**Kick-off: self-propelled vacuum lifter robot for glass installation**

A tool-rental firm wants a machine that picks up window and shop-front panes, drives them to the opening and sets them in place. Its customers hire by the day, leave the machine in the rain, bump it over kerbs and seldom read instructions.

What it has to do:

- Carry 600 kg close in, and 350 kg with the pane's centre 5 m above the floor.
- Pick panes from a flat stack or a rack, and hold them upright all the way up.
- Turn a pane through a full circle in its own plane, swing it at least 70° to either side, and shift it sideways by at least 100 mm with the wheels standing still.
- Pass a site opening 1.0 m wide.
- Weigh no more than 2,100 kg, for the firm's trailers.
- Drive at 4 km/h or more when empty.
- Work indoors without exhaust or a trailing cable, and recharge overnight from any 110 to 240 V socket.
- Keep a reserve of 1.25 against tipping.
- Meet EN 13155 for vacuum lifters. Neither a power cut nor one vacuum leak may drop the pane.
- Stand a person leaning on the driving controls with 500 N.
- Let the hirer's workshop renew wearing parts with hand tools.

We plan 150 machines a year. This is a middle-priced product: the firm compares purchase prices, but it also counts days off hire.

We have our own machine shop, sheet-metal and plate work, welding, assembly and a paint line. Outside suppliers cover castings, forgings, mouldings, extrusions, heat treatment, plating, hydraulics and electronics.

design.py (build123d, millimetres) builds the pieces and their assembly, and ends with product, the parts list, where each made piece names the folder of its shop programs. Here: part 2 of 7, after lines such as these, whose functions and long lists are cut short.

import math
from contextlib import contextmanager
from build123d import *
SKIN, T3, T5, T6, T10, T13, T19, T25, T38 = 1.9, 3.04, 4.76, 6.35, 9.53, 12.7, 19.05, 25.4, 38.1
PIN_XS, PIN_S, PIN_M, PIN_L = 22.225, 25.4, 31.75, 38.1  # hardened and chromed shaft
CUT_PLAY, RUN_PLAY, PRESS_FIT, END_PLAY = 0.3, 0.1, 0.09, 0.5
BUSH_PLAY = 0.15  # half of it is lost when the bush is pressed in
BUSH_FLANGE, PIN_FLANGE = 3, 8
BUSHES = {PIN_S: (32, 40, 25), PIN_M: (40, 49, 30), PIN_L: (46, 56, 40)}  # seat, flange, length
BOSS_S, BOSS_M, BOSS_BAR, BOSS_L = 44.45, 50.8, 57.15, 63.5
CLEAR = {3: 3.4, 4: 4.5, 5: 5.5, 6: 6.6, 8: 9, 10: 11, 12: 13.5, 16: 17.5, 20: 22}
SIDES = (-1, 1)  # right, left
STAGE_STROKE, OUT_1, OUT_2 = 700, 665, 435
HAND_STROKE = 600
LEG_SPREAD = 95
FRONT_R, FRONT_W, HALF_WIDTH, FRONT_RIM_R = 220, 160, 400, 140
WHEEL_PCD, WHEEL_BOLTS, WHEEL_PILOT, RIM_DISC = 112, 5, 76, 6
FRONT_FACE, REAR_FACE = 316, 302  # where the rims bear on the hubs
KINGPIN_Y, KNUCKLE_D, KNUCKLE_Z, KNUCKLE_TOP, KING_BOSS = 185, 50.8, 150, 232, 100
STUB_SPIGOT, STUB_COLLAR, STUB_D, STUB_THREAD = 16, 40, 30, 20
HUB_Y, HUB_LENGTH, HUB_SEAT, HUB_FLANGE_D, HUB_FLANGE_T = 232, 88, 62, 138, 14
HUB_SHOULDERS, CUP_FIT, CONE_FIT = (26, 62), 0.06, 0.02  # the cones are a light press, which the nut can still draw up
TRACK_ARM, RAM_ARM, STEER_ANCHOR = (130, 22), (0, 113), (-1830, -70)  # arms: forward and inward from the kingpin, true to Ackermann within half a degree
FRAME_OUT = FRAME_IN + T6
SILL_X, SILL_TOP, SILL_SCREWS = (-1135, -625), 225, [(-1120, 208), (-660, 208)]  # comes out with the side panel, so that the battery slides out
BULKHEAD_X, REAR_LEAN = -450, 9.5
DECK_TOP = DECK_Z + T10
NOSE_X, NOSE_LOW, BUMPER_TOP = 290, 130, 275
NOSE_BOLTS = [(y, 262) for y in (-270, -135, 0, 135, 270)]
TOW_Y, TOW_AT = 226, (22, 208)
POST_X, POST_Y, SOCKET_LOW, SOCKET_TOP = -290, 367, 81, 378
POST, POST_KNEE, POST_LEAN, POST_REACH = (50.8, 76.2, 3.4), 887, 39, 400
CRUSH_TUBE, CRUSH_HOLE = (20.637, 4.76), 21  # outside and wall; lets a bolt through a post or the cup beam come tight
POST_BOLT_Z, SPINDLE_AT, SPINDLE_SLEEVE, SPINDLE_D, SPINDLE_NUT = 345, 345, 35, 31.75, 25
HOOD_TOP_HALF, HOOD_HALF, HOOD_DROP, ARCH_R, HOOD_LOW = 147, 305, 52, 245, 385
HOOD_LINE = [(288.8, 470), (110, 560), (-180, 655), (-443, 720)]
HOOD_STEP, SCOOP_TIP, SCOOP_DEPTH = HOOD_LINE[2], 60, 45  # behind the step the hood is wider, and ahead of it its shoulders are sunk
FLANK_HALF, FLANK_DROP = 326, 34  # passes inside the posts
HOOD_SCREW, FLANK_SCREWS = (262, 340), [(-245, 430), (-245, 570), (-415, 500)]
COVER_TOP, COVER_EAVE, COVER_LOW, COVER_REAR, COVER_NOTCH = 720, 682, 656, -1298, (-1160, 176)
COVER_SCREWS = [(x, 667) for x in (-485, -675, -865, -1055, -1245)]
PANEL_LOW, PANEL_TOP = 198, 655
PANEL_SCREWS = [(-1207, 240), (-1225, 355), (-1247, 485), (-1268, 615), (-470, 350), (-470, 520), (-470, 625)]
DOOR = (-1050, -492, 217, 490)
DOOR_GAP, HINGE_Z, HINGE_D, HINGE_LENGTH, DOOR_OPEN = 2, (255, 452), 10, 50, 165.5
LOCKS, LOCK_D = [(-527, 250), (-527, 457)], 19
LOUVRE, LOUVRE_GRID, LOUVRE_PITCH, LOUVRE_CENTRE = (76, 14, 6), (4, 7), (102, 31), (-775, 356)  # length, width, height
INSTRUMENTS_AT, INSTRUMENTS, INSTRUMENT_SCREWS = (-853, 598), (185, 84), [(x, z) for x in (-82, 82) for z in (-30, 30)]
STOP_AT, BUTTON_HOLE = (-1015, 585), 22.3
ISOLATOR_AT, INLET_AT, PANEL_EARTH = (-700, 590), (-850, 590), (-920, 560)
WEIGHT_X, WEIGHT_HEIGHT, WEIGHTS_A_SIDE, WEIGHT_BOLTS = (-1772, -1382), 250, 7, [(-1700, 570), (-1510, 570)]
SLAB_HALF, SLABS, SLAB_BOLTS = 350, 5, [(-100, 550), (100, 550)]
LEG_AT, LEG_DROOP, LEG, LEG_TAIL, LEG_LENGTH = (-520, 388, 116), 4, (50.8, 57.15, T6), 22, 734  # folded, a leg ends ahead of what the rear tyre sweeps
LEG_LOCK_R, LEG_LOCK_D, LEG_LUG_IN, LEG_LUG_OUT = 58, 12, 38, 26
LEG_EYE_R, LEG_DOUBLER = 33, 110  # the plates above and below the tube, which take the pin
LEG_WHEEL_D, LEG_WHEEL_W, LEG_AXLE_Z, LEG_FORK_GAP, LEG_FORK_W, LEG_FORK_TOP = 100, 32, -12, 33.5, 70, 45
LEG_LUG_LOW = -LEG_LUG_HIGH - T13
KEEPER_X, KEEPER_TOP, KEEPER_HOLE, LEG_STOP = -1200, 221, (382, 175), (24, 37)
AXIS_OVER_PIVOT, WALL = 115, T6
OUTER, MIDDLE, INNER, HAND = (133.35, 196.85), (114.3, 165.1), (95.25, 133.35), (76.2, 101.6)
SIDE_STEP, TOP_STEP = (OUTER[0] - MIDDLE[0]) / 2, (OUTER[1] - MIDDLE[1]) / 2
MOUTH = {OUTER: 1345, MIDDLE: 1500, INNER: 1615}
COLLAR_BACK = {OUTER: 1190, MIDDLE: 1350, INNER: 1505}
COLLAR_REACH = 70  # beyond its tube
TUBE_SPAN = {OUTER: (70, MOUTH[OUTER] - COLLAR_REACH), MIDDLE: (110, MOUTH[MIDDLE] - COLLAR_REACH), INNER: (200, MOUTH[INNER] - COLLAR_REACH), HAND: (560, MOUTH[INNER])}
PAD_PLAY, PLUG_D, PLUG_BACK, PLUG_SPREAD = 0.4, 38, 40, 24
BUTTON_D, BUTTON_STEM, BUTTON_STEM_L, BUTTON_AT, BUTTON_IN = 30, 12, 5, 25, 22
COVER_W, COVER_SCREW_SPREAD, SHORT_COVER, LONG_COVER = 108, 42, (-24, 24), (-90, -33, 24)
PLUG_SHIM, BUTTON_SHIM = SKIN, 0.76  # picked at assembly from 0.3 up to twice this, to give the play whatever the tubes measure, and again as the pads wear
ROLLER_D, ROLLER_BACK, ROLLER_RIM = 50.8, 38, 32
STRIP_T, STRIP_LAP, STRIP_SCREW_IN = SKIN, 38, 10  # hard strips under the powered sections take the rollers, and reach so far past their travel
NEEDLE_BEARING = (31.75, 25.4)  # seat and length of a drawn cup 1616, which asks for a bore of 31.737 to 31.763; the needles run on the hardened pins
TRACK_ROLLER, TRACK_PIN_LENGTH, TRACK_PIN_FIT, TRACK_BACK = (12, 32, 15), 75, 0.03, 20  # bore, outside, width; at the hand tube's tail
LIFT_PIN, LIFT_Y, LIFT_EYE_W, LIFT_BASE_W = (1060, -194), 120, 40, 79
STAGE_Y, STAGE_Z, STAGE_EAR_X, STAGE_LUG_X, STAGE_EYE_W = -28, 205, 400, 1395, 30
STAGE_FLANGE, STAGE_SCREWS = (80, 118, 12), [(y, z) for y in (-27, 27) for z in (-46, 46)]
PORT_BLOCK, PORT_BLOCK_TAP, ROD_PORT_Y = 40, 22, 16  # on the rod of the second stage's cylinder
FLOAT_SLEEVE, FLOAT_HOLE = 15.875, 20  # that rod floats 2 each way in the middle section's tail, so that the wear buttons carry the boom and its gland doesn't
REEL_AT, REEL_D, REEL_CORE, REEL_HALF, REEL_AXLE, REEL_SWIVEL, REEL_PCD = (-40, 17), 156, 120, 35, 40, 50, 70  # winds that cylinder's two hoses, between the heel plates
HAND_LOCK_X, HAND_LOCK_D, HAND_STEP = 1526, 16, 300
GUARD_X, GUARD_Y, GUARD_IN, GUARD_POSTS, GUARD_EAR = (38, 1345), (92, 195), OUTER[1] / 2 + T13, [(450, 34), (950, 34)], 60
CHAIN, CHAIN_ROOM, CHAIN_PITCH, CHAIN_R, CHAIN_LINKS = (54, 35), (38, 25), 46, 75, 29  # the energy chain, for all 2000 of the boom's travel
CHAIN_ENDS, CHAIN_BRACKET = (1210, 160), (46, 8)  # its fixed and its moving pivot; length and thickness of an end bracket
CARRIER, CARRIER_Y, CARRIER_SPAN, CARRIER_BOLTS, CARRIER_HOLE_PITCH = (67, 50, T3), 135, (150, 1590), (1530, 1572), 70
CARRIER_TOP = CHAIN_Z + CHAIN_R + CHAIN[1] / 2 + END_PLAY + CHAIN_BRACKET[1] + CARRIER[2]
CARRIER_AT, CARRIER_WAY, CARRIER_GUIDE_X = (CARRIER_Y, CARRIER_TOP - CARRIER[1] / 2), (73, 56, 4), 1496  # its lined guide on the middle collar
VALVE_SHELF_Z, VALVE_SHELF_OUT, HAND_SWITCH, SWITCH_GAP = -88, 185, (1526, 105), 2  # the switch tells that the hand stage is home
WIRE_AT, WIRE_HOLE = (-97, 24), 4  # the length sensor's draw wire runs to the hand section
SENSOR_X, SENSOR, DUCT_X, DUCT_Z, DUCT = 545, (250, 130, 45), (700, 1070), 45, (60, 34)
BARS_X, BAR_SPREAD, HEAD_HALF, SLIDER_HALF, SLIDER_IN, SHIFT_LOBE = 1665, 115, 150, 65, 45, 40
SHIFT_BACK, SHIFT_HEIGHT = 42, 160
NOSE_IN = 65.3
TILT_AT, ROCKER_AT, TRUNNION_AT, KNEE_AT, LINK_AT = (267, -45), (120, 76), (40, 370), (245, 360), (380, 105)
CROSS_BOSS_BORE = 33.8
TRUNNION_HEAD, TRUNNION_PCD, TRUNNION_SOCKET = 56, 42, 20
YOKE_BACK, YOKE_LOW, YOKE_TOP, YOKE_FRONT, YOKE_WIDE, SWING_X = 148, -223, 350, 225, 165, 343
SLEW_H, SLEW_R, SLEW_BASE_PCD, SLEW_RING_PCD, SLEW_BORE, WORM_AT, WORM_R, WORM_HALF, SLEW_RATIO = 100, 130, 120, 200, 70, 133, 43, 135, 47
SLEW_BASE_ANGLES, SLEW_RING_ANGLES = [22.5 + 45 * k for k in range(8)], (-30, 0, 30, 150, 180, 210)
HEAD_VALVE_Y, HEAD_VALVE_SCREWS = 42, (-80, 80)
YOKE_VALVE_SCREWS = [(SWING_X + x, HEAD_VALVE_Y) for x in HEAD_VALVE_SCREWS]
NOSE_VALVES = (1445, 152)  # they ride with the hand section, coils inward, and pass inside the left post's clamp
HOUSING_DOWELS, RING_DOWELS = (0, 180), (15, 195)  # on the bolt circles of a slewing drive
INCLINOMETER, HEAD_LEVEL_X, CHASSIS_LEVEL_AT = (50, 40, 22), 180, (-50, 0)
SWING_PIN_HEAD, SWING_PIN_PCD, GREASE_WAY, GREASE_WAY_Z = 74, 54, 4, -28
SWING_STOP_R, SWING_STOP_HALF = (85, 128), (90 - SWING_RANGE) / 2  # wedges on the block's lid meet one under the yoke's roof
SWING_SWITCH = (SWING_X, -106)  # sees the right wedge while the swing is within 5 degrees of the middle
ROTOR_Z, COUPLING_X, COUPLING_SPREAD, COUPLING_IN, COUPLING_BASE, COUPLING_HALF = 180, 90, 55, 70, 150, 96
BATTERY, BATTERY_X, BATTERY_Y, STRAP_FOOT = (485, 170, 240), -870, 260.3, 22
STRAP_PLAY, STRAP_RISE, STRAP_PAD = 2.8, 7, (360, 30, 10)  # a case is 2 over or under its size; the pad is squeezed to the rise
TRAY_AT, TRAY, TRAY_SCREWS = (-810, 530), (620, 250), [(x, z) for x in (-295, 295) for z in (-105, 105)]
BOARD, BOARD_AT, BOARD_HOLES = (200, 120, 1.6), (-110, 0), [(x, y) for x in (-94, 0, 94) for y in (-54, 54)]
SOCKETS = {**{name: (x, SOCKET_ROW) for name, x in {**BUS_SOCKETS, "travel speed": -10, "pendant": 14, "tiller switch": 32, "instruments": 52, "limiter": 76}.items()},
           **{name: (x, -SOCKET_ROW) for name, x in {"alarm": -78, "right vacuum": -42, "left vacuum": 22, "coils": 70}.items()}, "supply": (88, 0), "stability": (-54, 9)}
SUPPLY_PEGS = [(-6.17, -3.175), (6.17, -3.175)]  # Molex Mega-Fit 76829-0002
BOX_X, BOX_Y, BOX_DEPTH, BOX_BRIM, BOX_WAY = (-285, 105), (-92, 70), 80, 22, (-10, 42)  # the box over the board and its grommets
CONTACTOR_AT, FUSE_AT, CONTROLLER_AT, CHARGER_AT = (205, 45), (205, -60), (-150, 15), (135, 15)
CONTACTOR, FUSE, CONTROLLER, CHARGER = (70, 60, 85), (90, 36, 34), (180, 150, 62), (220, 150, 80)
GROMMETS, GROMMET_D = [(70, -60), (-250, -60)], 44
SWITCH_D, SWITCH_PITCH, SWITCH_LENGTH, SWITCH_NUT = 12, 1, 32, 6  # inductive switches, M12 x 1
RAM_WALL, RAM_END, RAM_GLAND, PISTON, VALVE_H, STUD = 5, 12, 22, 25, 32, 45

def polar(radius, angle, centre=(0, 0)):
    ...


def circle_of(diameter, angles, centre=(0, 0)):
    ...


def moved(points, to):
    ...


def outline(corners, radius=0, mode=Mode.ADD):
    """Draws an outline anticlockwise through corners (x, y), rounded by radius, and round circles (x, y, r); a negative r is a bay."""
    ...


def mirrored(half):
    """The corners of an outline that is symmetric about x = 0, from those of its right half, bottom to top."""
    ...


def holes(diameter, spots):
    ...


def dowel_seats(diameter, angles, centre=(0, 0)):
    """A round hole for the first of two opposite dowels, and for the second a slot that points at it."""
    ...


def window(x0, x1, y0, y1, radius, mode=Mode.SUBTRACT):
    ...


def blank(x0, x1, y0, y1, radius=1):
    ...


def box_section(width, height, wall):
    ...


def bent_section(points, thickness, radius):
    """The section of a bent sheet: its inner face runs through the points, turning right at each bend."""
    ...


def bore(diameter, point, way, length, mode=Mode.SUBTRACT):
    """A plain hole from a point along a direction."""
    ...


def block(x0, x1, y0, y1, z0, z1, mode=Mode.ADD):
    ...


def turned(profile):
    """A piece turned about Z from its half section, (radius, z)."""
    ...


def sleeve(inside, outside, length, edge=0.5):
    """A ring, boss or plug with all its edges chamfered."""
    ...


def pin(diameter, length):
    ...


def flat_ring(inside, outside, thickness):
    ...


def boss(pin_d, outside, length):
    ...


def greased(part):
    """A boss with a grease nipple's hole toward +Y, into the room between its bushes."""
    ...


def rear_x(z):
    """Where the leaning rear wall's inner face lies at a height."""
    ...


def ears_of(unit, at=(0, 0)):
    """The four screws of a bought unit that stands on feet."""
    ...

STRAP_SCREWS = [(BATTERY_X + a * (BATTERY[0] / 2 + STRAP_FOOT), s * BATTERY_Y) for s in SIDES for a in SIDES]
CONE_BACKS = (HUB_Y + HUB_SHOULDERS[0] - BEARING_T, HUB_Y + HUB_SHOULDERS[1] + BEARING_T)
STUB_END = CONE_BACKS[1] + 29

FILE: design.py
def make_stub_axle():
    """Along Z from the kingpin's axis."""
    spigot, collar, journal, thread = STUB_SPIGOT / 2 - 0.05, STUB_COLLAR / 2, (STUB_D + CONE_FIT) / 2, STUB_THREAD / 2
    post, inner, outer, end = KNUCKLE_D / 2, CONE_BACKS[0] - KINGPIN_Y, CONE_BACKS[1] - KINGPIN_Y - 3, STUB_END - KINGPIN_Y
    return turned([(0, 4 - post), (spigot - 1, 4 - post), (spigot, 5 - post), (spigot, post), (collar, post), (collar, inner - 1.5), (collar - 0.8, inner), (journal, inner), (journal, outer - 1), (journal - 1, outer),
                   (thread, outer), (thread, end - 1.5), (thread - 1.5, end), (0, end)])


def make_steering_arm():
    with BuildPart() as arm:
        with BuildSketch():
            outline([(0, 0, 31), (*TRACK_ARM, 19), (55, 72, -30), (*RAM_ARM, 19)])
            holes(12, [TRACK_ARM, RAM_ARM])
        extrude(amount=T19)
    return arm.part


def make_track_rod():
    half = KINGPIN_Y - TRACK_ARM[1]
    with BuildPart() as track:
        with BuildSketch():
            SlotCenterToCenter(2 * half, 36, rotation=90)
            holes(16, [(0, -half), (0, half)])
        extrude(amount=T19)
    return track.part


def make_hub_blank():
    seat, waist, face = (HUB_SEAT - CUP_FIT) / 2, HUB_SEAT / 2 - 4, REAR_FACE - HUB_Y
    return turned([(seat + 0.8, 0), (40, 0), (41, 1), (41, face - HUB_FLANGE_T), (HUB_FLANGE_D / 2, face - HUB_FLANGE_T), (HUB_FLANGE_D / 2, face), (WHEEL_PILOT / 2 - 0.1, face), (WHEEL_PILOT / 2 - 0.1, HUB_LENGTH - 1),
                   (WHEEL_PILOT / 2 - 1.1, HUB_LENGTH), (seat + 0.8, HUB_LENGTH), (seat, HUB_LENGTH - 0.8), (seat, HUB_SHOULDERS[1]), (waist, HUB_SHOULDERS[1]), (waist, HUB_SHOULDERS[0]), (seat, HUB_SHOULDERS[0]), (seat, 0.8)])


WHEEL_HOLES = circle_of(WHEEL_PCD, [90 + 360 * k / WHEEL_BOLTS for k in range(WHEEL_BOLTS)])


def make_hub():
    with BuildPart() as hub:
        add(make_hub_blank())
        for x, y in WHEEL_HOLES:
            bore(12, (x, y, 0), (0, 0, 1), HUB_LENGTH)
    return hub.part


# ================================================================ covers
def make_nose_plate():
    top = HOOD_LINE[0][1] + 1.5
    with BuildPart() as nose:
        with BuildSketch():
            outline(mirrored([(HALF_WIDTH, NOSE_LOW), (HALF_WIDTH, BUMPER_TOP), (HOOD_HALF + SKIN, BUMPER_TOP), (HOOD_HALF + SKIN, top - HOOD_DROP), (HOOD_TOP_HALF, top)]), 4)
            holes(CLEAR[10], NOSE_BOLTS)
        extrude(amount=T6)
    return nose.part


def make_tow_lug():
    with BuildPart() as lug:
        with BuildSketch():
            outline([(0, -24), (TOW_AT[0], 0, 17), (0, 24)])
            holes(14, [(TOW_AT[0], 0)])
        extrude(amount=T13)
    return lug.part


def make_hood_top():
    with BuildPart() as top:
        with BuildSketch(Plane.XZ):
            bent_section(HOOD_LINE[::-1], SKIN, 3)
        extrude(amount=HOOD_TOP_HALF, both=True)
    return top.part


RIDGE = [Vector(x, HOOD_TOP_HALF + 0.1, z) for x, z in HOOD_LINE]
SHOULDER_SLOPE, HAUNCH_SLOPE = Vector(0, HOOD_HALF - RIDGE[0].Y, -HOOD_DROP), Vector(0, FLANK_HALF - RIDGE[0].Y, -FLANK_DROP)
SCOOP_POINT = RIDGE[1] + (RIDGE[2] - RIDGE[1]) * ((SCOOP_TIP - RIDGE[1].X) / (RIDGE[2].X - RIDGE[1].X))
SCOOP = [SCOOP_POINT, RIDGE[2] + SHOULDER_SLOPE, RIDGE[2] - Vector(0, 0, SCOOP_DEPTH)]
HAUNCH = [RIDGE[2], RIDGE[2] + HAUNCH_SLOPE, RIDGE[3] + HAUNCH_SLOPE, RIDGE[3]]


def facet_plane(corners):
    """The inner face of one of the hood's flat facets, on the left side."""
    a, b, c = corners[:3]
    return Plane(a, b - a, (b - a).cross(c - b))


def hood_facet(corners):
    with BuildPart() as facet:
        with BuildSketch():
            outline([tuple(facet_plane(corners).to_local_coords(corner))[:2] for corner in corners])
        extrude(amount=SKIN)
    return facet.part


def make_hood_haunch():
    return hood_facet(HAUNCH)


def make_hood_scoop():
    return hood_facet(SCOOP)


def make_hood_fin():
    """Closes the scoop toward the hood's top."""
    (x, z), tip, lap = HOOD_STEP, SCOOP_POINT.Z, 10
    with BuildPart() as fin:
        with BuildSketch():
            outline([(x, z - SCOOP_DEPTH - lap), (SCOOP_TIP, tip - lap), (SCOOP_TIP, tip), (x, z)])
        extrude(amount=SKIN)
    return fin.part


def make_hood_step():
    z, inner, lap = HOOD_STEP[1], RIDGE[2].Y, 10
    with BuildPart() as step:
        with BuildSketch():
            outline([(inner, z - SCOOP_DEPTH - lap), (HOOD_HALF - lap, z - HOOD_DROP - lap), (HOOD_HALF - lap, HOOD_LOW), (FLANK_HALF, HOOD_LOW), (FLANK_HALF, z - FLANK_DROP), (inner, z)])
        extrude(amount=SKIN)
    return step.part


def make_hood_flank():
    eave = [(x, z - FLANK_DROP - 0.1) for x, z in HOOD_LINE[2:]]
    with BuildPart() as flank:
        with BuildSketch():
            outline([(eave[1][0], HOOD_LOW), (eave[0][0], HOOD_LOW), *eave])
            holes(CLEAR[6], FLANK_SCREWS)
        extrude(amount=SKIN)
    return flank.part


def hood_shoulder():
    """The creased strip between the hood's top and its left side, as far back as the scoop; its crease runs down the slope."""
    ridge, slope, radius = RIDGE[:3], SHOULDER_SLOPE, 3
    runs = [(b - a).normalized() for a, b in zip(ridge, ridge[1:])]
    normals = [slope.cross(run).normalized() for run in runs]
    squares = [(run - slope * (run.dot(slope) / slope.dot(slope))).normalized() for run in runs]
    turns = [p.get_angle(q) for p, q in zip(normals, normals[1:])]
    setbacks = [0, *[radius * math.tan(math.radians(turn / 2)) for turn in turns], 0]
    with BuildPart() as shoulder:
        for k, (normal, square) in enumerate(zip(normals, squares)):
            a, b = ridge[k] + square * setbacks[k], ridge[k + 1] - square * setbacks[k + 1]
            extrude(Face(Wire.make_polygon([a, b if k < len(turns) else SCOOP_POINT, b + slope, a + slope])), amount=SKIN, dir=normal)
            if k < len(turns):
                edge = Face(Wire.make_polygon([b, b + slope, b + slope + normal * SKIN, b + normal * SKIN]))
                revolve(edge, Axis(b - normal * radius, normal.cross(square)), turns[k])
    return shoulder.part


def make_hood_shoulder_left():
    return hood_shoulder()


def make_hood_shoulder_right():
    with BuildPart() as shoulder:
        add(hood_shoulder())
        mirror(about=Plane.XZ, mode=Mode.REPLACE)
    return shoulder.part


def make_hood_side():
    eave = [(x, z - HOOD_DROP - 0.1) for x, z in HOOD_LINE[:3]]
    with BuildPart() as side:
        with BuildSketch():
            outline([(eave[-1][0], HOOD_LOW), (0, HOOD_LOW), (0, BUMPER_TOP), (eave[0][0], BUMPER_TOP), *eave])
            holes(2 * ARCH_R, [(0, FRONT_R)])
            holes(CLEAR[6], [HOOD_SCREW])
        extrude(amount=SKIN)
    return side.part


def make_top_cover():
    half = [(FRAME_OUT, COVER_LOW), (FRAME_OUT, COVER_EAVE), (HOOD_TOP_HALF, COVER_TOP)]
    lean = (COVER_TOP - COVER_EAVE) / (FRAME_OUT - HOOD_TOP_HALF)
    edge = COVER_TOP - (COVER_NOTCH[1] - HOOD_TOP_HALF) * lean
    with BuildPart() as cover:
        with BuildSketch(Plane.YZ.offset(COVER_REAR)):
            bent_section(mirrored(half)[::-1], SKIN, 3)
        extrude(amount=BULKHEAD_X + T5 - COVER_REAR)
        with BuildSketch(Plane.YZ.offset(COVER_REAR)):  # the mast comes through here
            outline(mirrored([(COVER_NOTCH[1] - 20 * lean, edge - 20), (COVER_NOTCH[1] + 20 * lean, edge + 20)]))
        extrude(amount=COVER_NOTCH[0] - COVER_REAR, mode=Mode.SUBTRACT)
        for x, z in COVER_SCREWS:
            bore(CLEAR[6], (x, -HALF_WIDTH, z), (0, 1, 0), 2 * HALF_WIDTH)
    return cover.part


def side_panel(cut_outs):
    with BuildPart() as panel:
        with BuildSketch():
            notch = (KEEPER_X + T10 + 16, KEEPER_TOP + 3)  # lets the panel come straight off past the leg's keeper
            outline([(rear_x(notch[1]) - T5, notch[1]), notch, (notch[0], PANEL_LOW), (BULKHEAD_X + T5, PANEL_LOW), (BULKHEAD_X + T5, PANEL_TOP), (rear_x(PANEL_TOP) - T5, PANEL_TOP)], 2)
            window(DOOR[0] - DOOR_GAP, DOOR[1] + DOOR_GAP, DOOR[2] - DOOR_GAP, DOOR[3] + DOOR_GAP, 2)
            holes(CLEAR[6], PANEL_SCREWS + SILL_SCREWS)
            holes(BUTTON_HOLE, [STOP_AT])
            cut_outs()
        extrude(amount=SKIN)
    return panel.part


def make_right_panel():
    def instruments():
        x, z = INSTRUMENTS_AT
        window(x - 73, x + 73, z - 34, z + 34, 3)
        holes(CLEAR[5], moved(INSTRUMENT_SCREWS, INSTRUMENTS_AT))

    return side_panel(instruments)


def make_left_panel():
    def supply():
        holes(BUTTON_HOLE, [ISOLATOR_AT, INLET_AT])
        holes(CLEAR[5], [PANEL_EARTH])

    return side_panel(supply)


DOOR_CENTRE = ((DOOR[0] + DOOR[1]) / 2, (DOOR[2] + DOOR[3]) / 2)


def louvres(s):
    """Where the louvres lie on the right (-1) or the left door, seen from outside and from its middle."""
    (columns, rows), (across, up) = LOUVRE_GRID, LOUVRE_PITCH
    return [(-s * (LOUVRE_CENTRE[0] - DOOR_CENTRE[0]) + (i - (columns - 1) / 2) * across, LOUVRE_CENTRE[1] - DOOR_CENTRE[1] + (j - (rows - 1) / 2) * up) for i in range(columns) for j in range(rows)]


def lock_spots(s):
    return [(-s * (x - DOOR_CENTRE[0]), z - DOOR_CENTRE[1]) for x, z in LOCKS]


def door(s):
    length, width, rise = LOUVRE
    foot = [(-length / 2, -width / 2), (length / 2, -width / 2), (length / 2, width / 2), (-length / 2, width / 2)]
    lip = [(rise - length / 2, -width / 2, rise), (length / 2 - rise, -width / 2, rise)]
    with BuildPart() as hood:
        for facet in ([(*foot[3], 0), lip[0], lip[1], (*foot[2], 0)], [(*foot[0], 0), lip[0], (*foot[3], 0)], [(*foot[1], 0), (*foot[2], 0), lip[1]]):
            extrude(Face(Wire.make_polygon(facet)), amount=SKIN, dir=(0, 0, 1))
    with BuildPart() as sheet:
        with BuildSketch():
            Rectangle(DOOR[1] - DOOR[0], DOOR[3] - DOOR[2])
            holes(LOCK_D + CUT_PLAY, lock_spots(s))
            with Locations(*louvres(s)):
                Rectangle(length, width, mode=Mode.SUBTRACT)
        extrude(amount=SKIN)
        with Locations(*louvres(s)):
            add(hood.part)
    return sheet.part


def make_right_door():
    return door(-1)


def make_left_door():
    return door(1)


# ================================================================ counterweight, batteries, electrics
def make_side_weight():
    with BuildPart() as weight:
        with BuildSketch():
            blank(*WEIGHT_X, DECK_TOP, DECK_TOP + WEIGHT_HEIGHT, 16)
            holes(CLEAR[20], WEIGHT_BOLTS)
            with Locations((sum(WEIGHT_X) / 2, DECK_TOP + WEIGHT_HEIGHT - 45)):
                SlotOverall(120, 30, mode=Mode.SUBTRACT)  # hand hold
        extrude(amount=T25)
    return weight.part


def make_rear_slab():
    with BuildPart() as slab:
        with BuildSketch():
            blank(-SLAB_HALF, SLAB_HALF, DECK_TOP, DECK_TOP + WEIGHT_HEIGHT, 20)
            holes(CLEAR[20], SLAB_BOLTS)
        extrude(amount=T38)
    return slab.part


def make_battery_strap():
    half, height, radius, foot = BATTERY[0] / 2 + STRAP_PLAY, BATTERY[2] + STRAP_RISE, 3, 30
    with BuildPart() as strap:
        with BuildSketch(Plane.XZ):
            outline([(-half - foot, 0), (-half - radius - T3, radius + T3, radius + T3), (-half + radius, height - radius, -radius), (half - radius, height - radius, -radius), (half + radius + T3, radius + T3, radius + T3),
                     (half + foot, 0), (half + foot, T3), (half + radius + T3, radius + T3, -radius), (half - radius, height - radius, radius + T3), (-half + radius, height - radius, radius + T3),
                     (-half - radius - T3, radius + T3, -radius), (-half - foot, T3)])
        extrude(amount=16, both=True)
        for x, y in STRAP_SCREWS[:2]:
            bore(CLEAR[6], (x - BATTERY_X, 0, 0), (0, 0, 1), T3)
    return strap.part


BOX_SCREWS = [(x, y) for x in (BOX_X[0] + 30, BOX_X[1] - 30) for y in (BOX_Y[0] - BOX_BRIM + 8, BOX_Y[1] + BOX_BRIM - 8)]


def make_box_end():
    with BuildPart() as end:
        with BuildSketch():
            blank(BOX_Y[0] + CUT_PLAY, BOX_Y[1] - CUT_PLAY, 0, BOX_DEPTH - CUT_PLAY, 3)
            holes(GROMMET_D, [BOX_WAY])
        extrude(amount=T6)
    return end.part


def make_box_lid():
    (low, high), top, radius, t = BOX_Y, BOX_DEPTH, 3, SKIN
    with BuildPart() as lid:
        with BuildSketch(Plane.YZ.offset(BOX_X[0])):
            outline([(low - BOX_BRIM, 0), (low - radius - t, radius + t, radius + t), (low + radius, top - radius, -radius), (high - radius, top - radius, -radius), (high + radius + t, radius + t, radius + t),
                     (high + BOX_BRIM, 0), (high + BOX_BRIM, t), (high + radius + t, radius + t, -radius), (high - radius, top - radius, radius + t), (low + radius, top - radius, radius + t),
                     (low - radius - t, radius + t, -radius), (low - BOX_BRIM, t)])
        extrude(amount=BOX_X[1] - BOX_X[0])
        for x, y in BOX_SCREWS:
            bore(CLEAR[6], (x, y, 0), (0, 0, 1), t)
    return lid.part


def make_control_tray():
    with BuildPart() as tray:
        with BuildSketch():
            RectangleRounded(*TRAY, 8)
            holes(CLEAR[6], TRAY_SCREWS)
            holes(GROMMET_D, GROMMETS)
            holes(3, moved(BOARD_HOLES, BOARD_AT))
            holes(6, ears_of(CONTACTOR, CONTACTOR_AT) + ears_of(FUSE, FUSE_AT) + BOX_SCREWS)
        extrude(amount=T6)
    return tray.part


def make_power_tray():
    with BuildPart() as tray:
        with BuildSketch():
            RectangleRounded(*TRAY, 8)
            holes(CLEAR[6], TRAY_SCREWS)
            for x in (-150, 135):
                window(x - 70, x + 70, -98, -68, 12)
            holes(6, ears_of(CONTROLLER, CONTROLLER_AT) + ears_of(CHARGER, CHARGER_AT))
        extrude(amount=T6)
    return tray.part


def make_logic_board():
    with BuildPart() as board:
        with BuildSketch():
            Rectangle(*BOARD[:2])
            holes(3.2, BOARD_HOLES)
            holes(3, moved(SUPPLY_PEGS, SOCKETS["supply"]))
        extrude(amount=BOARD[2])
    return board.part


# ================================================================ stabilisers and posts
def make_leg():
    with BuildPart() as leg:
        with BuildSketch(Plane.YZ.offset(-LEG_TAIL)):
            box_section(*LEG)
        extrude(amount=LEG_TAIL + LEG_LENGTH)
        bore(22.5, (0, 0, -LEG[1]), (0, 0, 1), 2 * LEG[1])
        bore(13, (LEG_LOCK_R, 0, -LEG[1]), (0, 0, 1), 2 * LEG[1])
    return leg.part


def make_leg_quadrant():
    spread, neck = polar(LEG_LOCK_R, LEG_SPREAD), LEG_STOP[0]
    with BuildPart() as quadrant:
        with BuildSketch():
            outline([(0, 0, LEG_EYE_R), (neck, -neck), (LEG_LOCK_R + 20, 0, 20), (*spread, 17)])
            holes(PIN_XS + CUT_PLAY, [(0, 0)])
            holes(LEG_LOCK_D + 1, [(LEG_LOCK_R, 0), spread])
        extrude(amount=T10)
    return quadrant.part


def make_leg_doubler():
    neck = LEG_STOP[0]
    with BuildPart() as doubler:
        with BuildSketch():
            outline([(0, 0, LEG_EYE_R), (neck, -neck), (LEG_DOUBLER, 0, 16), (neck, neck)])
            holes(PIN_XS + CUT_PLAY, [(0, 0)])
            holes(LEG_LOCK_D + 1, [(LEG_LOCK_R, 0)])
        extrude(amount=T10)
    return doubler.part


def make_fork_plate():
    with BuildPart() as plate:
        with BuildSketch():
            blank(-LEG_FORK_W / 2, LEG_FORK_W / 2, LEG_AXLE_Z - 27, LEG_FORK_TOP, 3)
            holes(10, [(0, LEG_AXLE_Z)])
        extrude(amount=T13)
    return plate.part


def make_fork_hood():
    outer = T13 + LEG_FORK_GAP
    with BuildPart() as hood:
        with BuildSketch(Plane.XZ):
            bent_section([(-6, LEG_FORK_TOP), (outer, LEG_FORK_TOP), (outer, LEG_AXLE_Z - 22)], T6, 11)
        extrude(amount=LEG_FORK_W / 2, both=True)
        bore(12.3, (outer, 0, LEG_AXLE_Z), (1, 0, 0), T6)
    return hood.part


def make_leg_pin():
    return pin(PIN_XS, -2 * LEG_LUG_LOW)


def post_tube(length):
    """A length of post, mitred at its top."""
    with BuildPart() as tube:
        with BuildSketch():
            box_section(*POST)
        extrude(amount=length + POST[0])
        split(bisect_by=Plane((0, 0, length), z_dir=(math.sin(math.radians(POST_LEAN / 2)), 0, math.cos(math.radians(POST_LEAN / 2)))), keep=Keep.BOTTOM)
    return tube.part


def make_post():
    with BuildPart() as post:
        add(post_tube(POST_KNEE - SOCKET_LOW))
        bore(CRUSH_HOLE, (-POST[0], 0, POST_BOLT_Z - SOCKET_LOW), (1, 0, 0), 2 * POST[0])
    return post.part


def make_post_crank():
    with BuildPart() as crank:
        add(post_tube(POST_REACH))
        bore(18, (0, -POST[1], POST_REACH - SPINDLE_AT), (0, 1, 0), 2 * POST[1])
    return crank.part


def make_crush_tube():
    return sleeve(CRUSH_TUBE[0] - 2 * CRUSH_TUBE[1], CRUSH_TUBE[0], POST[0], 0.3)


def make_spindle_sleeve():
    return sleeve(19.05, SPINDLE_D, SPINDLE_SLEEVE)


def make_spindle_nut():
    return turned([(8, 0), (SPINDLE_D / 2, 0), (SPINDLE_D / 2, SPINDLE_NUT - 1), (SPINDLE_D / 2 - 1, SPINDLE_NUT), (8, SPINDLE_NUT)])


# ================================================================ boom
BOOM_PIVOT = (0, -AXIS_OVER_PIVOT)
NEXT = {OUTER: MIDDLE, MIDDLE: INNER, INNER: HAND}
CHAIN_FOOT_SCREWS = [(CHAIN_ENDS[0] + 28, CARRIER_Y + s * CHAIN[0] / 2) for s in SIDES]
CHAIN_END_SCREWS = [(CARRIER_SPAN[0] + CHAIN_BRACKET[0] / 2, CARRIER_Y + s * 12) for s in SIDES]
HAND_FLAG_Z = VALVE_SHELF_Z + T10 + 2.5 + SWITCH_GAP
DUCT_SCREWS = [(x, DUCT_Z) for x in (DUCT_X[0] + 40, DUCT_X[1] - 40)]


def buttons_on(section):
    """The wear buttons at a section's tail, on top (two rows, for they carry the load) and below, and on its sides: (point, outward)."""
    (w, h), x = section, TUBE_SPAN[section][0] + BUTTON_AT
    rows = ((x, -1), (x, 1), (x + BUTTON_D + 5, 1))
    return ([((at, a * (w / 2 - BUTTON_IN), b * h / 2), (0, 0, b)) for at, b in rows for a in SIDES],
            [((x, b * w / 2, a * (h / 2 - BUTTON_IN)), (0, b, 0)) for b in SIDES for a in SIDES])


def roller_at(section):
    return MOUTH[section] - ROLLER_BACK, -(NEXT[section][1] + ROLLER_D) / 2 - RUN_PLAY - STRIP_T * (section != INNER)


def strip_ends(mouth, inset=0):
    """Of the strip that runs on the roller in this section's mouth."""
    x, lap = roller_at(mouth)[0], STRIP_LAP - inset
    return x - STAGE_STROKE - lap, x + lap


def collar_holes(section, screws):
    """Two wear plugs, and the screws of their cover."""
    x = MOUTH[section] - PLUG_BACK
    holes(PLUG_D + CUT_PLAY, [(x, s * PLUG_SPREAD) for s in SIDES])
    holes(8, [(x + along, s * COVER_SCREW_SPREAD) for along in screws for s in SIDES])


def boom_tube(section, drilled=(), runs_in=None):
    """A section's tube, with seats for its buttons and cross holes (diameter, x, z, through both walls), and the screw holes of its roller strip."""
    start, end = TUBE_SPAN[section]
    with BuildPart() as tube:
        with BuildSketch(Plane.YZ.offset(start)):
            box_section(*section, WALL)
        extrude(amount=end - start)
        if section != OUTER:
            for point, out in sum(buttons_on(section), []):
                bore(BUTTON_STEM, point, -Vector(out), WALL)
        for diameter, x, z, both in drilled:
            bore(diameter, (x, -section[0] / 2, z), (0, 1, 0), section[0] if both else WALL)
        for x in strip_ends(runs_in, STRIP_SCREW_IN) if runs_in else ():
            bore(6, (x, 0, -section[1] / 2), (0, 0, 1), WALL)
    return tube.part


def make_outer_tube():
    return boom_tube(OUTER, [(6, x, z, False) for x, z in ears_of(SENSOR, (SENSOR_X, 25)) + DUCT_SCREWS])


def make_middle_tube():
    return boom_tube(MIDDLE, runs_in=OUTER)


def make_inner_tube():
    return boom_tube(INNER, [(HAND_LOCK_D + 0.5, HAND_LOCK_X, 0, True)], MIDDLE)


def roller_strip(mouth):
    """Full-hard and bare, over the whole flat of its tube. It bears the roller's 780 MPa, which has fallen to 150 where the tube begins."""
    half = NEXT[mouth][0] / 2 - 2 * WALL
    with BuildPart() as strip:
        with BuildSketch():
            blank(*strip_ends(mouth), -half, half, 4)
            holes(CLEAR[6], [(x, 0) for x in strip_ends(mouth, STRIP_SCREW_IN)])
        extrude(amount=STRIP_T)
    return strip.part


def make_middle_strip():
    return roller_strip(OUTER)


def make_inner_strip():
    return roller_strip(MIDDLE)


def make_hand_tube():
    return boom_tube(HAND, [(HAND_LOCK_D + 0.5, HAND_LOCK_X - out, 0, True) for out in range(0, HAND_STROKE + 1, HAND_STEP)])


def make_heel_plate():
    with BuildPart() as heel:
        with BuildSketch():
            outline([(-70, 35, 60), (-30, -95, 100), (50, -140, 62), (290, -260, -180), (385, -50, 15), (385, 60, 15), (60, 75, 20)])
            holes(PIN_L + CUT_PLAY, [BOOM_PIVOT])
        extrude(amount=T13)
    return heel.part


REEL_SCREWS = circle_of(REEL_PCD, (90, 210, 330))


def make_left_heel_plate():
    with BuildPart() as heel:
        add(make_heel_plate())
        for x, z in moved(REEL_SCREWS, REEL_AT):
            bore(CLEAR[8], (x, z, 0), (0, 0, 1), T13)
    return heel.part


def make_heel_ring():
    with BuildPart() as ring:
        with BuildSketch():
            Circle(55)
            holes(PIN_L + CUT_PLAY, [(0, 0)])
        extrude(amount=T10)
    return ring.part


def make_stage_ear():
    with BuildPart() as ear:
        with BuildSketch():
            outline([(STAGE_EAR_X - 130, OUTER[1] / 2), (STAGE_EAR_X + 75, OUTER[1] / 2), (STAGE_EAR_X, STAGE_Z, 45)])
            holes(PIN_S + CUT_PLAY, [(STAGE_EAR_X, STAGE_Z)])
        extrude(amount=T13)
    return ear.part


def make_stage_lug():
    foot = MIDDLE[1] / 2 + T13
    with BuildPart() as lug:
        with BuildSketch():
            outline([(COLLAR_BACK[MIDDLE] + 4, foot), (TUBE_SPAN[MIDDLE][1] - 10, foot), (STAGE_LUG_X - 1, STAGE_Z, 30)])
            holes(PIN_S + CUT_PLAY, [(STAGE_LUG_X, STAGE_Z)])
        extrude(amount=T13)
    return lug.part


def make_outer_collar_side():
    mouth, top, low = MOUTH[OUTER], OUTER[1] / 2, roller_at(OUTER)[1] - ROLLER_RIM
    with BuildPart() as side:
        with BuildSketch():
            outline([(*LIFT_PIN, 42), (1235, low - 150, -150), (mouth, low), (mouth, top), (1085, top), (1085, -60)])
            holes(BOSS_M + CUT_PLAY, [LIFT_PIN])
            holes(PIN_S + CUT_PLAY, [roller_at(OUTER)])
            collar_holes(OUTER, LONG_COVER)
        extrude(amount=T13)
    return side.part


def make_middle_collar_side():
    back, mouth, top, low = COLLAR_BACK[MIDDLE], MOUTH[MIDDLE], MIDDLE[1] / 2, roller_at(MIDDLE)[1] - ROLLER_RIM
    with BuildPart() as side:
        with BuildSketch():
            outline([(back, -top - T13), (mouth - COLLAR_REACH, low), (mouth, low), (mouth, top), (back, top)], 1)
            holes(PIN_S + CUT_PLAY, [roller_at(MIDDLE)])
            collar_holes(MIDDLE, LONG_COVER)
        extrude(amount=T13)
    return side.part


def make_inner_collar_side():
    back, mouth, top, low = COLLAR_BACK[INNER], MOUTH[INNER], INNER[1] / 2, roller_at(INNER)[1] - ROLLER_RIM
    with BuildPart() as side:
        with BuildSketch():
            outline([(back, -top), (mouth - COLLAR_REACH - T10, low), (mouth, low), (mouth, top), (back, top)], 1)
            holes(HAND_LOCK_D + 0.5, [(HAND_LOCK_X, 0)])
            holes(PIN_S + CUT_PLAY, [roller_at(INNER)])
            collar_holes(INNER, SHORT_COVER)
        extrude(amount=T13)
    return side.part

def collar_top(section):
    half = section[0] / 2 + T13
    with BuildPart() as top:
        with BuildSketch():
            blank(COLLAR_BACK[section], MOUTH[section], -half, half, 3)
            collar_holes(section, SHORT_COVER)
        extrude(amount=T13)
    return top.part


def make_outer_collar_top():
    return collar_top(OUTER)


def make_middle_collar_top():
    return collar_top(MIDDLE)


def make_inner_collar_top():
    return collar_top(INNER)


def make_belly_plate():
    with BuildPart() as belly:
        with BuildSketch(Plane.XZ):
            bent_section([(LIFT_PIN[0] + 30, LIFT_PIN[1] + 4), (1190, -133), (TUBE_SPAN[OUTER][1] - T10, -133)], T5, 150)
        extrude(amount=OUTER[0] / 2, both=True)
    return belly.part


def make_middle_belly():
    with BuildPart() as belly:
        with BuildSketch():
            blank(COLLAR_BACK[MIDDLE], TUBE_SPAN[MIDDLE][1] - T10, -MIDDLE[0] / 2, MIDDLE[0] / 2)
        extrude(amount=T13)
    return belly.part


def mouth_strip(section):
    with BuildPart() as strip:
        with BuildSketch():
            blank(-section[0] / 2, section[0] / 2, roller_at(section)[1] - ROLLER_RIM, -section[1] / 2)
        extrude(amount=T10)
    return strip.part


def make_outer_mouth_strip():
    return mouth_strip(OUTER)


def make_middle_mouth_strip():
    return mouth_strip(MIDDLE)


def make_inner_mouth_strip():
    return mouth_strip(INNER)


LIFT_TUBE_HALF = LIFT_Y - LIFT_EYE_W / 2 - END_PLAY


def make_lift_tube():
    return cross_pinned(sleeve(PIN_M + 0.25, BOSS_M, 2 * LIFT_TUBE_HALF, 0.8))


def make_middle_tail():
    with BuildPart() as tail:
        with BuildSketch():
            RectangleRounded(*MIDDLE, 2 * WALL)
            holes(FLOAT_HOLE, STAGE_SCREWS)
            SlotCenterToCenter(2 * ROD_PORT_Y, 30, mode=Mode.SUBTRACT)  # for the hoses' fittings and their spanner
        extrude(amount=T13)
    return tail.part


def make_float_sleeve():
    return sleeve(10.5, FLOAT_SLEEVE, T13 + END_PLAY, 0.3)


def make_inner_tail():
    with BuildPart() as tail:
        with BuildSketch():
            RectangleRounded(*INNER, 2 * WALL)
            holes(61, [(0, 0)])
            holes(10, STAGE_SCREWS)
        extrude(amount=T13)
    return tail.part


def make_hand_stop():
    with BuildPart() as stop:
        with BuildSketch():
            blank(-40, 0, -PLUG_SPREAD - 1, PLUG_SPREAD + 1)
        extrude(amount=T6)
    return stop.part


TRACK_AT = (TUBE_SPAN[HAND][0] - TRACK_BACK, INNER[1] / 2 - WALL - RUN_PLAY - TRACK_ROLLER[1] / 2)
TRACK_IN = HAND[0] / 2 - WALL - END_PLAY / 2 - TRACK_ROLLER[2]


def make_hand_cheek():
    """Holds the tail rollers 0.3 above the wear buttons, which take their share only of a heavy load"""
    tail = TUBE_SPAN[HAND][0]
    with BuildPart() as cheek:
        with BuildSketch():
            outline([(tail - 12, -30), (tail, -30), (tail, HAND[1] / 2), (*TRACK_AT, 14)], 1)
            holes(TRACK_ROLLER[0] - TRACK_PIN_FIT, [TRACK_AT])
        extrude(amount=WALL)
    return cheek.part


def make_roller_spacer():
    return sleeve(TRACK_ROLLER[0] + END_PLAY, 19.05, 2 * TRACK_IN, 0.3)


def wear_cover(screws):
    with BuildPart() as cover:
        with BuildSketch():
            blank(screws[0] - 11, screws[-1] + 11, -COVER_W / 2, COVER_W / 2, 6)
            holes(CLEAR[8], [(along, s * COVER_SCREW_SPREAD) for along in screws for s in SIDES])
        extrude(amount=T13)
    return cover.part


def make_short_cover():
    return wear_cover(SHORT_COVER)


def make_long_cover():
    return wear_cover(LONG_COVER)


def make_side_plug():
    return sleeve(0, PLUG_D, T13 + SIDE_STEP - PAD_PLAY - PLUG_SHIM, 1)


def make_top_plug():
    return sleeve(0, PLUG_D, T13 + TOP_STEP - PAD_PLAY - PLUG_SHIM, 1)


def make_plug_shim():
    return flat_ring(0, PLUG_D, PLUG_SHIM)


def make_button_shim():
    return flat_ring(BUTTON_STEM + CUT_PLAY, BUTTON_D, BUTTON_SHIM)


def wear_button(step):
    stem, head, height = BUTTON_STEM / 2 - 0.05, BUTTON_D / 2, step - WALL - PAD_PLAY - BUTTON_SHIM
    return turned([(0, -BUTTON_STEM_L), (stem - 0.5, -BUTTON_STEM_L), (stem, 0.5 - BUTTON_STEM_L), (stem, 0), (head, 0), (head, height - 1), (head - 1, height), (0, height)])


def make_side_button():
    return wear_button(SIDE_STEP)


def make_top_button():
    return wear_button(TOP_STEP)


def roller(section):
    return sleeve(NEEDLE_BEARING[0], ROLLER_D, section[0] - 2 * END_PLAY, 0.8)


def make_outer_roller():
    return roller(OUTER)


def make_middle_roller():
    return roller(MIDDLE)


def make_inner_roller():
    return roller(INNER)


def make_guard_post():
    return flat_ring(8, 28, T13)


def make_guard_end():
    with BuildPart() as end:
        with BuildSketch():
            blank(OUTER[0] / 2 + T13, GUARD_Y[1] - SKIN - 1, 1 - GUARD_IN, GUARD_IN - 1, 4)
            with Locations(CARRIER_AT):
                RectangleRounded(CARRIER[0] + 14, CARRIER[1] + 20, 6, mode=Mode.SUBTRACT)  # carrier and chain run out through here
        extrude(amount=T5)
    return end.part


def make_hose_guard():
    """The chain's trough. Ears on its flanges reach over and under the boom."""
    inner, tip = GUARD_Y[1] - SKIN, GUARD_POSTS[0][1] - 14
    cuts = [GUARD_X[0], *[x + s * GUARD_EAR / 2 for x, _ in GUARD_POSTS for s in SIDES], GUARD_X[1]]
    with BuildPart() as guard:
        with BuildSketch(Plane.YZ.offset(GUARD_X[0])):
            bent_section([(tip, GUARD_IN), (inner, GUARD_IN), (inner, -GUARD_IN), (tip, -GUARD_IN)], SKIN, 3)
        extrude(amount=GUARD_X[1] - GUARD_X[0])
        for start, end in zip(cuts[::2], cuts[1::2]):
            block(start, end, 0, GUARD_Y[0], -2 * GUARD_IN, 2 * GUARD_IN, Mode.SUBTRACT)
        for x, y in GUARD_POSTS:
            bore(CLEAR[8], (x, y, -2 * GUARD_IN), (0, 0, 1), 4 * GUARD_IN)
        for x, y in CHAIN_FOOT_SCREWS:
            bore(CLEAR[5], (x, y, -GUARD_IN), (0, 0, -1), SKIN)
    return guard.part


def make_hose_carrier():
    """A channel, open below, that rides with the hand section and tows the chain. The lines are tied in through the holes in its sides."""
    (width, height, t), (tail, mouth) = CARRIER, CARRIER_SPAN
    right, left, low, high = CARRIER_Y - width / 2 + t, CARRIER_Y + width / 2 - t, CARRIER_TOP - height, CARRIER_TOP - t
    with BuildPart() as carrier:
        with BuildSketch(Plane.YZ.offset(tail)):
            bent_section([(right, low), (right, high), (left, high), (left, low)], t, 3)
        extrude(amount=mouth - tail)
        for x in range(tail + CARRIER_HOLE_PITCH, mouth - 20, CARRIER_HOLE_PITCH):
            bore(14, (x, right - t, low + 16), (0, 1, 0), width)
        for x in CARRIER_BOLTS:
            bore(CLEAR[8], (x, CARRIER_Y, high), (0, 0, 1), t)
        for x, y in CHAIN_END_SCREWS:
            bore(CLEAR[6], (x, y, high), (0, 0, 1), t)
    return carrier.part


def make_carrier_guide():
    """Reaches out from the middle collar, over its cover"""
    root, rim = MIDDLE[0] / 2 + T13, 10
    with BuildPart() as guide:
        with BuildSketch():
            blank(root, CARRIER_Y, COVER_W / 2 + 4, MIDDLE[1] / 2 + T13)
            with Locations(CARRIER_AT):
                RectangleRounded(CARRIER_WAY[0] + 2 * rim, CARRIER_WAY[1] + 2 * rim, 3)
                RectangleRounded(*CARRIER_WAY, mode=Mode.SUBTRACT)
        extrude(amount=T5)
    return guide.part


def make_hose_bracket():
    with BuildPart() as bracket:
        with BuildSketch():
            blank(CARRIER_BOLTS[0] - 15, MOUTH[INNER], CARRIER_Y - 28, CARRIER_Y + 28, 3)
            holes(8, [(x, CARRIER_Y) for x in CARRIER_BOLTS])
        extrude(amount=T10)
    return bracket.part


def make_hand_flag():
    """What the hand stage's switch sees"""
    x, y = HAND_SWITCH
    with BuildPart() as flag:
        with BuildSketch():
            blank(x - 11, x + 11, INNER[0] / 2 + T13, y + 10)
        extrude(amount=T6)
    return flag.part


def make_valve_bracket():
    """Reaches back from the slider, past the collars; the notch leaves room for the roller pin's screw."""
    front, step, tail, notch = MOUTH[INNER], COLLAR_BACK[INNER], NOSE_VALVES[0] - 96, roller_at(INNER)[0] - 18
    with BuildPart() as bracket:
        with BuildSketch():
            outline([(front, 120), (front, VALVE_SHELF_OUT), (tail, VALVE_SHELF_OUT), (tail, 130), (step - 48, 88), (notch - 12, 88), (notch, 120)], 3)
            holes(8, moved([(x, 0) for x in HEAD_VALVE_SCREWS], NOSE_VALVES))
            holes(34, moved([(-32, 0), (32, 0)], NOSE_VALVES))
            holes(SWITCH_D, [HAND_SWITCH])
        extrude(amount=T10)
    return bracket.part


def make_hose_duct():
    half, depth = DUCT[0] / 2 - SKIN, DUCT[1]
    with BuildPart() as duct:
        with BuildSketch(Plane.YZ.offset(DUCT_X[0])):
            bent_section([(half, depth), (half, SKIN), (-half, SKIN), (-half, depth)], SKIN, 3)
        extrude(amount=DUCT_X[1] - DUCT_X[0])
        for x, z in DUCT_SCREWS:
            bore(CLEAR[6], (x, 0, 0), (0, 0, 1), SKIN)
    return duct.part


# ================================================================ side shift and tilt
BARS = [(0, s * BAR_SPREAD) for s in SIDES]
SLIDER_BACK = MOUTH[INNER] - BARS_X + T13
NOSE_BACK = SHIFT_BACK + T19
YOKE_IN = HEAD_HALF - T13
TILT_BOSS_HALF = YOKE_IN - END_PLAY - BUSH_FLANGE
TRUNNION_SCREWS = circle_of(TRUNNION_PCD, (90, 210, 330))
LINK_IN_YOKE = (LINK_AT[0] - TILT_AT[0], LINK_AT[1] - TILT_AT[1])


def make_slider_base():
    """Its left ears carry the valve bracket and the hose carrier, and its right one takes the draw wire"""
    half, height, ear, arm = SLIDER_HALF - 1, 90, 99, CARRIER_Y + CARRIER[0] / 2
    with BuildPart() as base:
        with BuildSketch():
            outline([(-half, -height), (half, -height), (half + 20, -ear), (VALVE_SHELF_OUT, -ear), (VALVE_SHELF_OUT, 30 - ear), (half, 40 - ear),
                     (half, ear - 40), (arm, ear - 22), (arm, ear), (half + 20, ear), (half, height), (-half, height),
                     (-half, WIRE_AT[1] + 18), (*WIRE_AT, 12), (-half, WIRE_AT[1] - 18)], 6)
            holes(40, [(0, 0)])  # vent
            holes(WIRE_HOLE, [WIRE_AT])
        extrude(amount=T13)
    return base.part


def slider_side(middle_hole):
    with BuildPart() as side:
        with BuildSketch():
            outline([(*BARS[0], SHIFT_LOBE), (*BARS[1], SHIFT_LOBE), (SLIDER_BACK, 92), (SLIDER_BACK, -92)])
            holes(BOSS_BAR + CUT_PLAY, BARS)
            holes(middle_hole, [(0, 0)])
        extrude(amount=T13)
    return side.part


def make_slider_right():
    return slider_side(35.5)


def make_slider_left():
    return slider_side(SHIFT_RAM[0] + 2 * RAM_WALL + END_PLAY)


def make_slider_boss():
    return greased(boss(PIN_L, BOSS_BAR, 2 * (SLIDER_HALF - BUSH_FLANGE)))


def make_shift_back():
    with BuildPart() as back:
        with BuildSketch():
            RectangleRounded(2 * HEAD_HALF, 2 * SHIFT_HEIGHT, 3)
            holes(70, [(0, -75), (0, 20)])
        extrude(amount=T19)
    return back.part


def shift_end(notch):
    with BuildPart() as end:
        with BuildSketch():
            outline([(SHIFT_BACK, 5 - SHIFT_HEIGHT), (SHIFT_BACK, SHIFT_HEIGHT - 5), (*BARS[1], SHIFT_LOBE), (-22, 60), (-22, -60), (*BARS[0], SHIFT_LOBE)])
            with Locations((-40, 0)):
                SlotCenterToCenter(80, notch, mode=Mode.SUBTRACT)
            holes(PIN_L + CUT_PLAY, BARS)
        extrude(amount=T19)
    return end.part


def make_shift_end_right():
    return shift_end(CLEAR[16])


def make_shift_end_left():
    return shift_end(SHIFT_RAM[0] + 2 * RAM_WALL + 4)


def make_nose_cheek():
    """Its ear rises over the back plate and carries the tilt cylinder."""
    with BuildPart() as cheek:
        with BuildSketch():
            outline([(NOSE_BACK, 5 - SHIFT_HEIGHT), (*TILT_AT, 44), (190, 92), (*TRUNNION_AT, 38), (0, 215), (SHIFT_BACK, SHIFT_HEIGHT), (NOSE_BACK, SHIFT_HEIGHT)])
            holes(BOSS_M + CUT_PLAY, [TILT_AT])
            holes(PIN_S + CUT_PLAY, [ROCKER_AT, TRUNNION_AT])
            holes(6, moved(TRUNNION_SCREWS, TRUNNION_AT))
            holes(50, [(160, -15)])
        extrude(amount=T13)
    return cheek.part


def cross_boss():
    """Reaches from one side of the yoke to the other, with a bush in each end."""
    seat, length, outer = BUSHES[PIN_M][0] / 2, 2 * TILT_BOSS_HALF, BOSS_M / 2
    end = [(CROSS_BOSS_BORE / 2, BUSHES[PIN_M][2] + 2), (seat, BUSHES[PIN_M][2] + 2), (seat, 0.8), (seat + 0.8, 0), (outer - 0.8, 0), (outer, 0.8)]
    return greased(turned([*end, *[(r, length - z) for r, z in reversed(end)]]))


def make_tilt_boss():
    return cross_boss()


ROCKER_LENGTH = math.dist(ROCKER_AT, KNEE_AT)


def make_rocker_plate():
    with BuildPart() as plate:
        with BuildSketch():
            outline([(0, 0, 33), (ROCKER_LENGTH, 0, 33)])
            holes(BOSS_S + CUT_PLAY, [(0, 0)])
            holes(BUSHES[PIN_M][0], [(ROCKER_LENGTH, 0)])
        extrude(amount=T13)
    return plate.part


ROCKER_HALF = NOSE_IN - END_PLAY - BUSH_FLANGE


def make_rocker_boss():
    return greased(boss(PIN_S, BOSS_S, 2 * ROCKER_HALF))


def make_knee_bush():
    return sleeve(PIN_M + BUSH_PLAY, BUSHES[PIN_M][0] + PRESS_FIT, T13)


def make_link_plate():
    with BuildPart() as plate:
        with BuildSketch():
            outline([(*KNEE_AT, 29), (*LINK_AT, 34)])
            holes(PIN_M + CUT_PLAY, [KNEE_AT])
            holes(BOSS_M + CUT_PLAY, [LINK_AT])
        extrude(amount=T13)
    return plate.part


def make_link_boss():
    return cross_boss()


# ================================================================ yoke, swing block and coupling
YOKE_FLOOR = YOKE_LOW + T13
YOKE_WALL = YOKE_BACK + T13
SWING_PIN_SCREWS = circle_of(SWING_PIN_PCD, (0, 120, 240))
COUPLING_PINS = [(COUPLING_X, ROTOR_Z + s * COUPLING_SPREAD) for s in SIDES]
UNION_SCREWS = [(-38, 0), (38, 0)]
HEAD_LEVEL_SCREWS = moved([(y, x) for x, y in ears_of(INCLINOMETER)], (HEAD_LEVEL_X, 0))


def make_yoke_side():
    arm = YOKE_TOP - 8
    with BuildPart() as side:
        with BuildSketch():
            outline([(0, 0, 38), (YOKE_BACK - 25, -75), (YOKE_BACK - 25, YOKE_FLOOR), (YOKE_WALL + 2, YOKE_FLOOR), (YOKE_WALL + 2, -92), (YOKE_FRONT, -70), (YOKE_FRONT, arm - 45), (YOKE_FRONT + 45, arm),
                     (SWING_X + 25, arm), (SWING_X + 25, YOKE_TOP + 28), (150, YOKE_TOP + 28), (67, 290), (63, 145)], 3)
            holes(PIN_M + CUT_PLAY, [(0, 0), LINK_IN_YOKE])
        extrude(amount=T13)
    return side.part


def make_yoke_wall():
    with BuildPart() as wall:
        with BuildSketch():
            blank(-YOKE_IN, YOKE_IN, YOKE_FLOOR, YOKE_TOP)
            window(-80, 80, -90, 60, 30)
            window(-80, 80, 225, 310, 30)
        extrude(amount=T13)
    return wall.part


def make_yoke_floor():
    half = [(YOKE_BACK - 25, YOKE_WIDE - 15), (YOKE_WALL + 8, YOKE_WIDE), (SWING_X + 70, YOKE_WIDE), (SWING_X + 70, 110)]
    with BuildPart() as floor:
        with BuildSketch():
            outline([*[(x, -y) for x, y in half], (SWING_X + 30, 0, 95), *reversed(half)], 3)
            holes(CLEAR[12], circle_of(SLEW_BASE_PCD, SLEW_BASE_ANGLES, (SWING_X, 0)))
            dowel_seats(SLEW_BASE_PCD, HOUSING_DOWELS, (SWING_X, 0))
            holes(46, [(SWING_X - WORM_AT + 10, y) for y in (-100, 0, 100)])
            holes(8, YOKE_VALVE_SCREWS)
        extrude(amount=T13)
    return floor.part


def make_yoke_gusset():
    with BuildPart() as gusset:
        with BuildSketch():
            outline([(YOKE_FRONT + 40, YOKE_FLOOR), (SWING_X + 68, YOKE_FLOOR), (SWING_X + 68, YOKE_FLOOR + 25), (YOKE_FRONT + 40, YOKE_FLOOR + 92)], 1)
        extrude(amount=T10)
    return gusset.part


def make_yoke_roof():
    """The pin's hole is bored after welding, in line with the dowel holes of the floor."""
    with BuildPart() as roof:
        with BuildSketch():
            outline([(YOKE_BACK, -YOKE_IN), (SWING_X + 20, -YOKE_IN), (SWING_X + 10, 0, 45), (SWING_X + 20, YOKE_IN), (YOKE_BACK, YOKE_IN)], 1)
            holes(PIN_M + RUN_PLAY, [(SWING_X, 0)])
            holes(6, HEAD_LEVEL_SCREWS)
            holes(SWITCH_D, [SWING_SWITCH])
            holes(8, moved(SWING_PIN_SCREWS, (SWING_X, 0)))
            holes(60, [(240, -65), (240, 65)])
        extrude(amount=T13)
    return roof.part


def make_swing_stop():
    near, far = SWING_STOP_R
    with BuildPart() as stop:
        with BuildSketch():
            outline([polar(near, -SWING_STOP_HALF), polar(far, -SWING_STOP_HALF), polar(far, SWING_STOP_HALF), polar(near, SWING_STOP_HALF)], 1)
        extrude(amount=T10)
    return stop.part
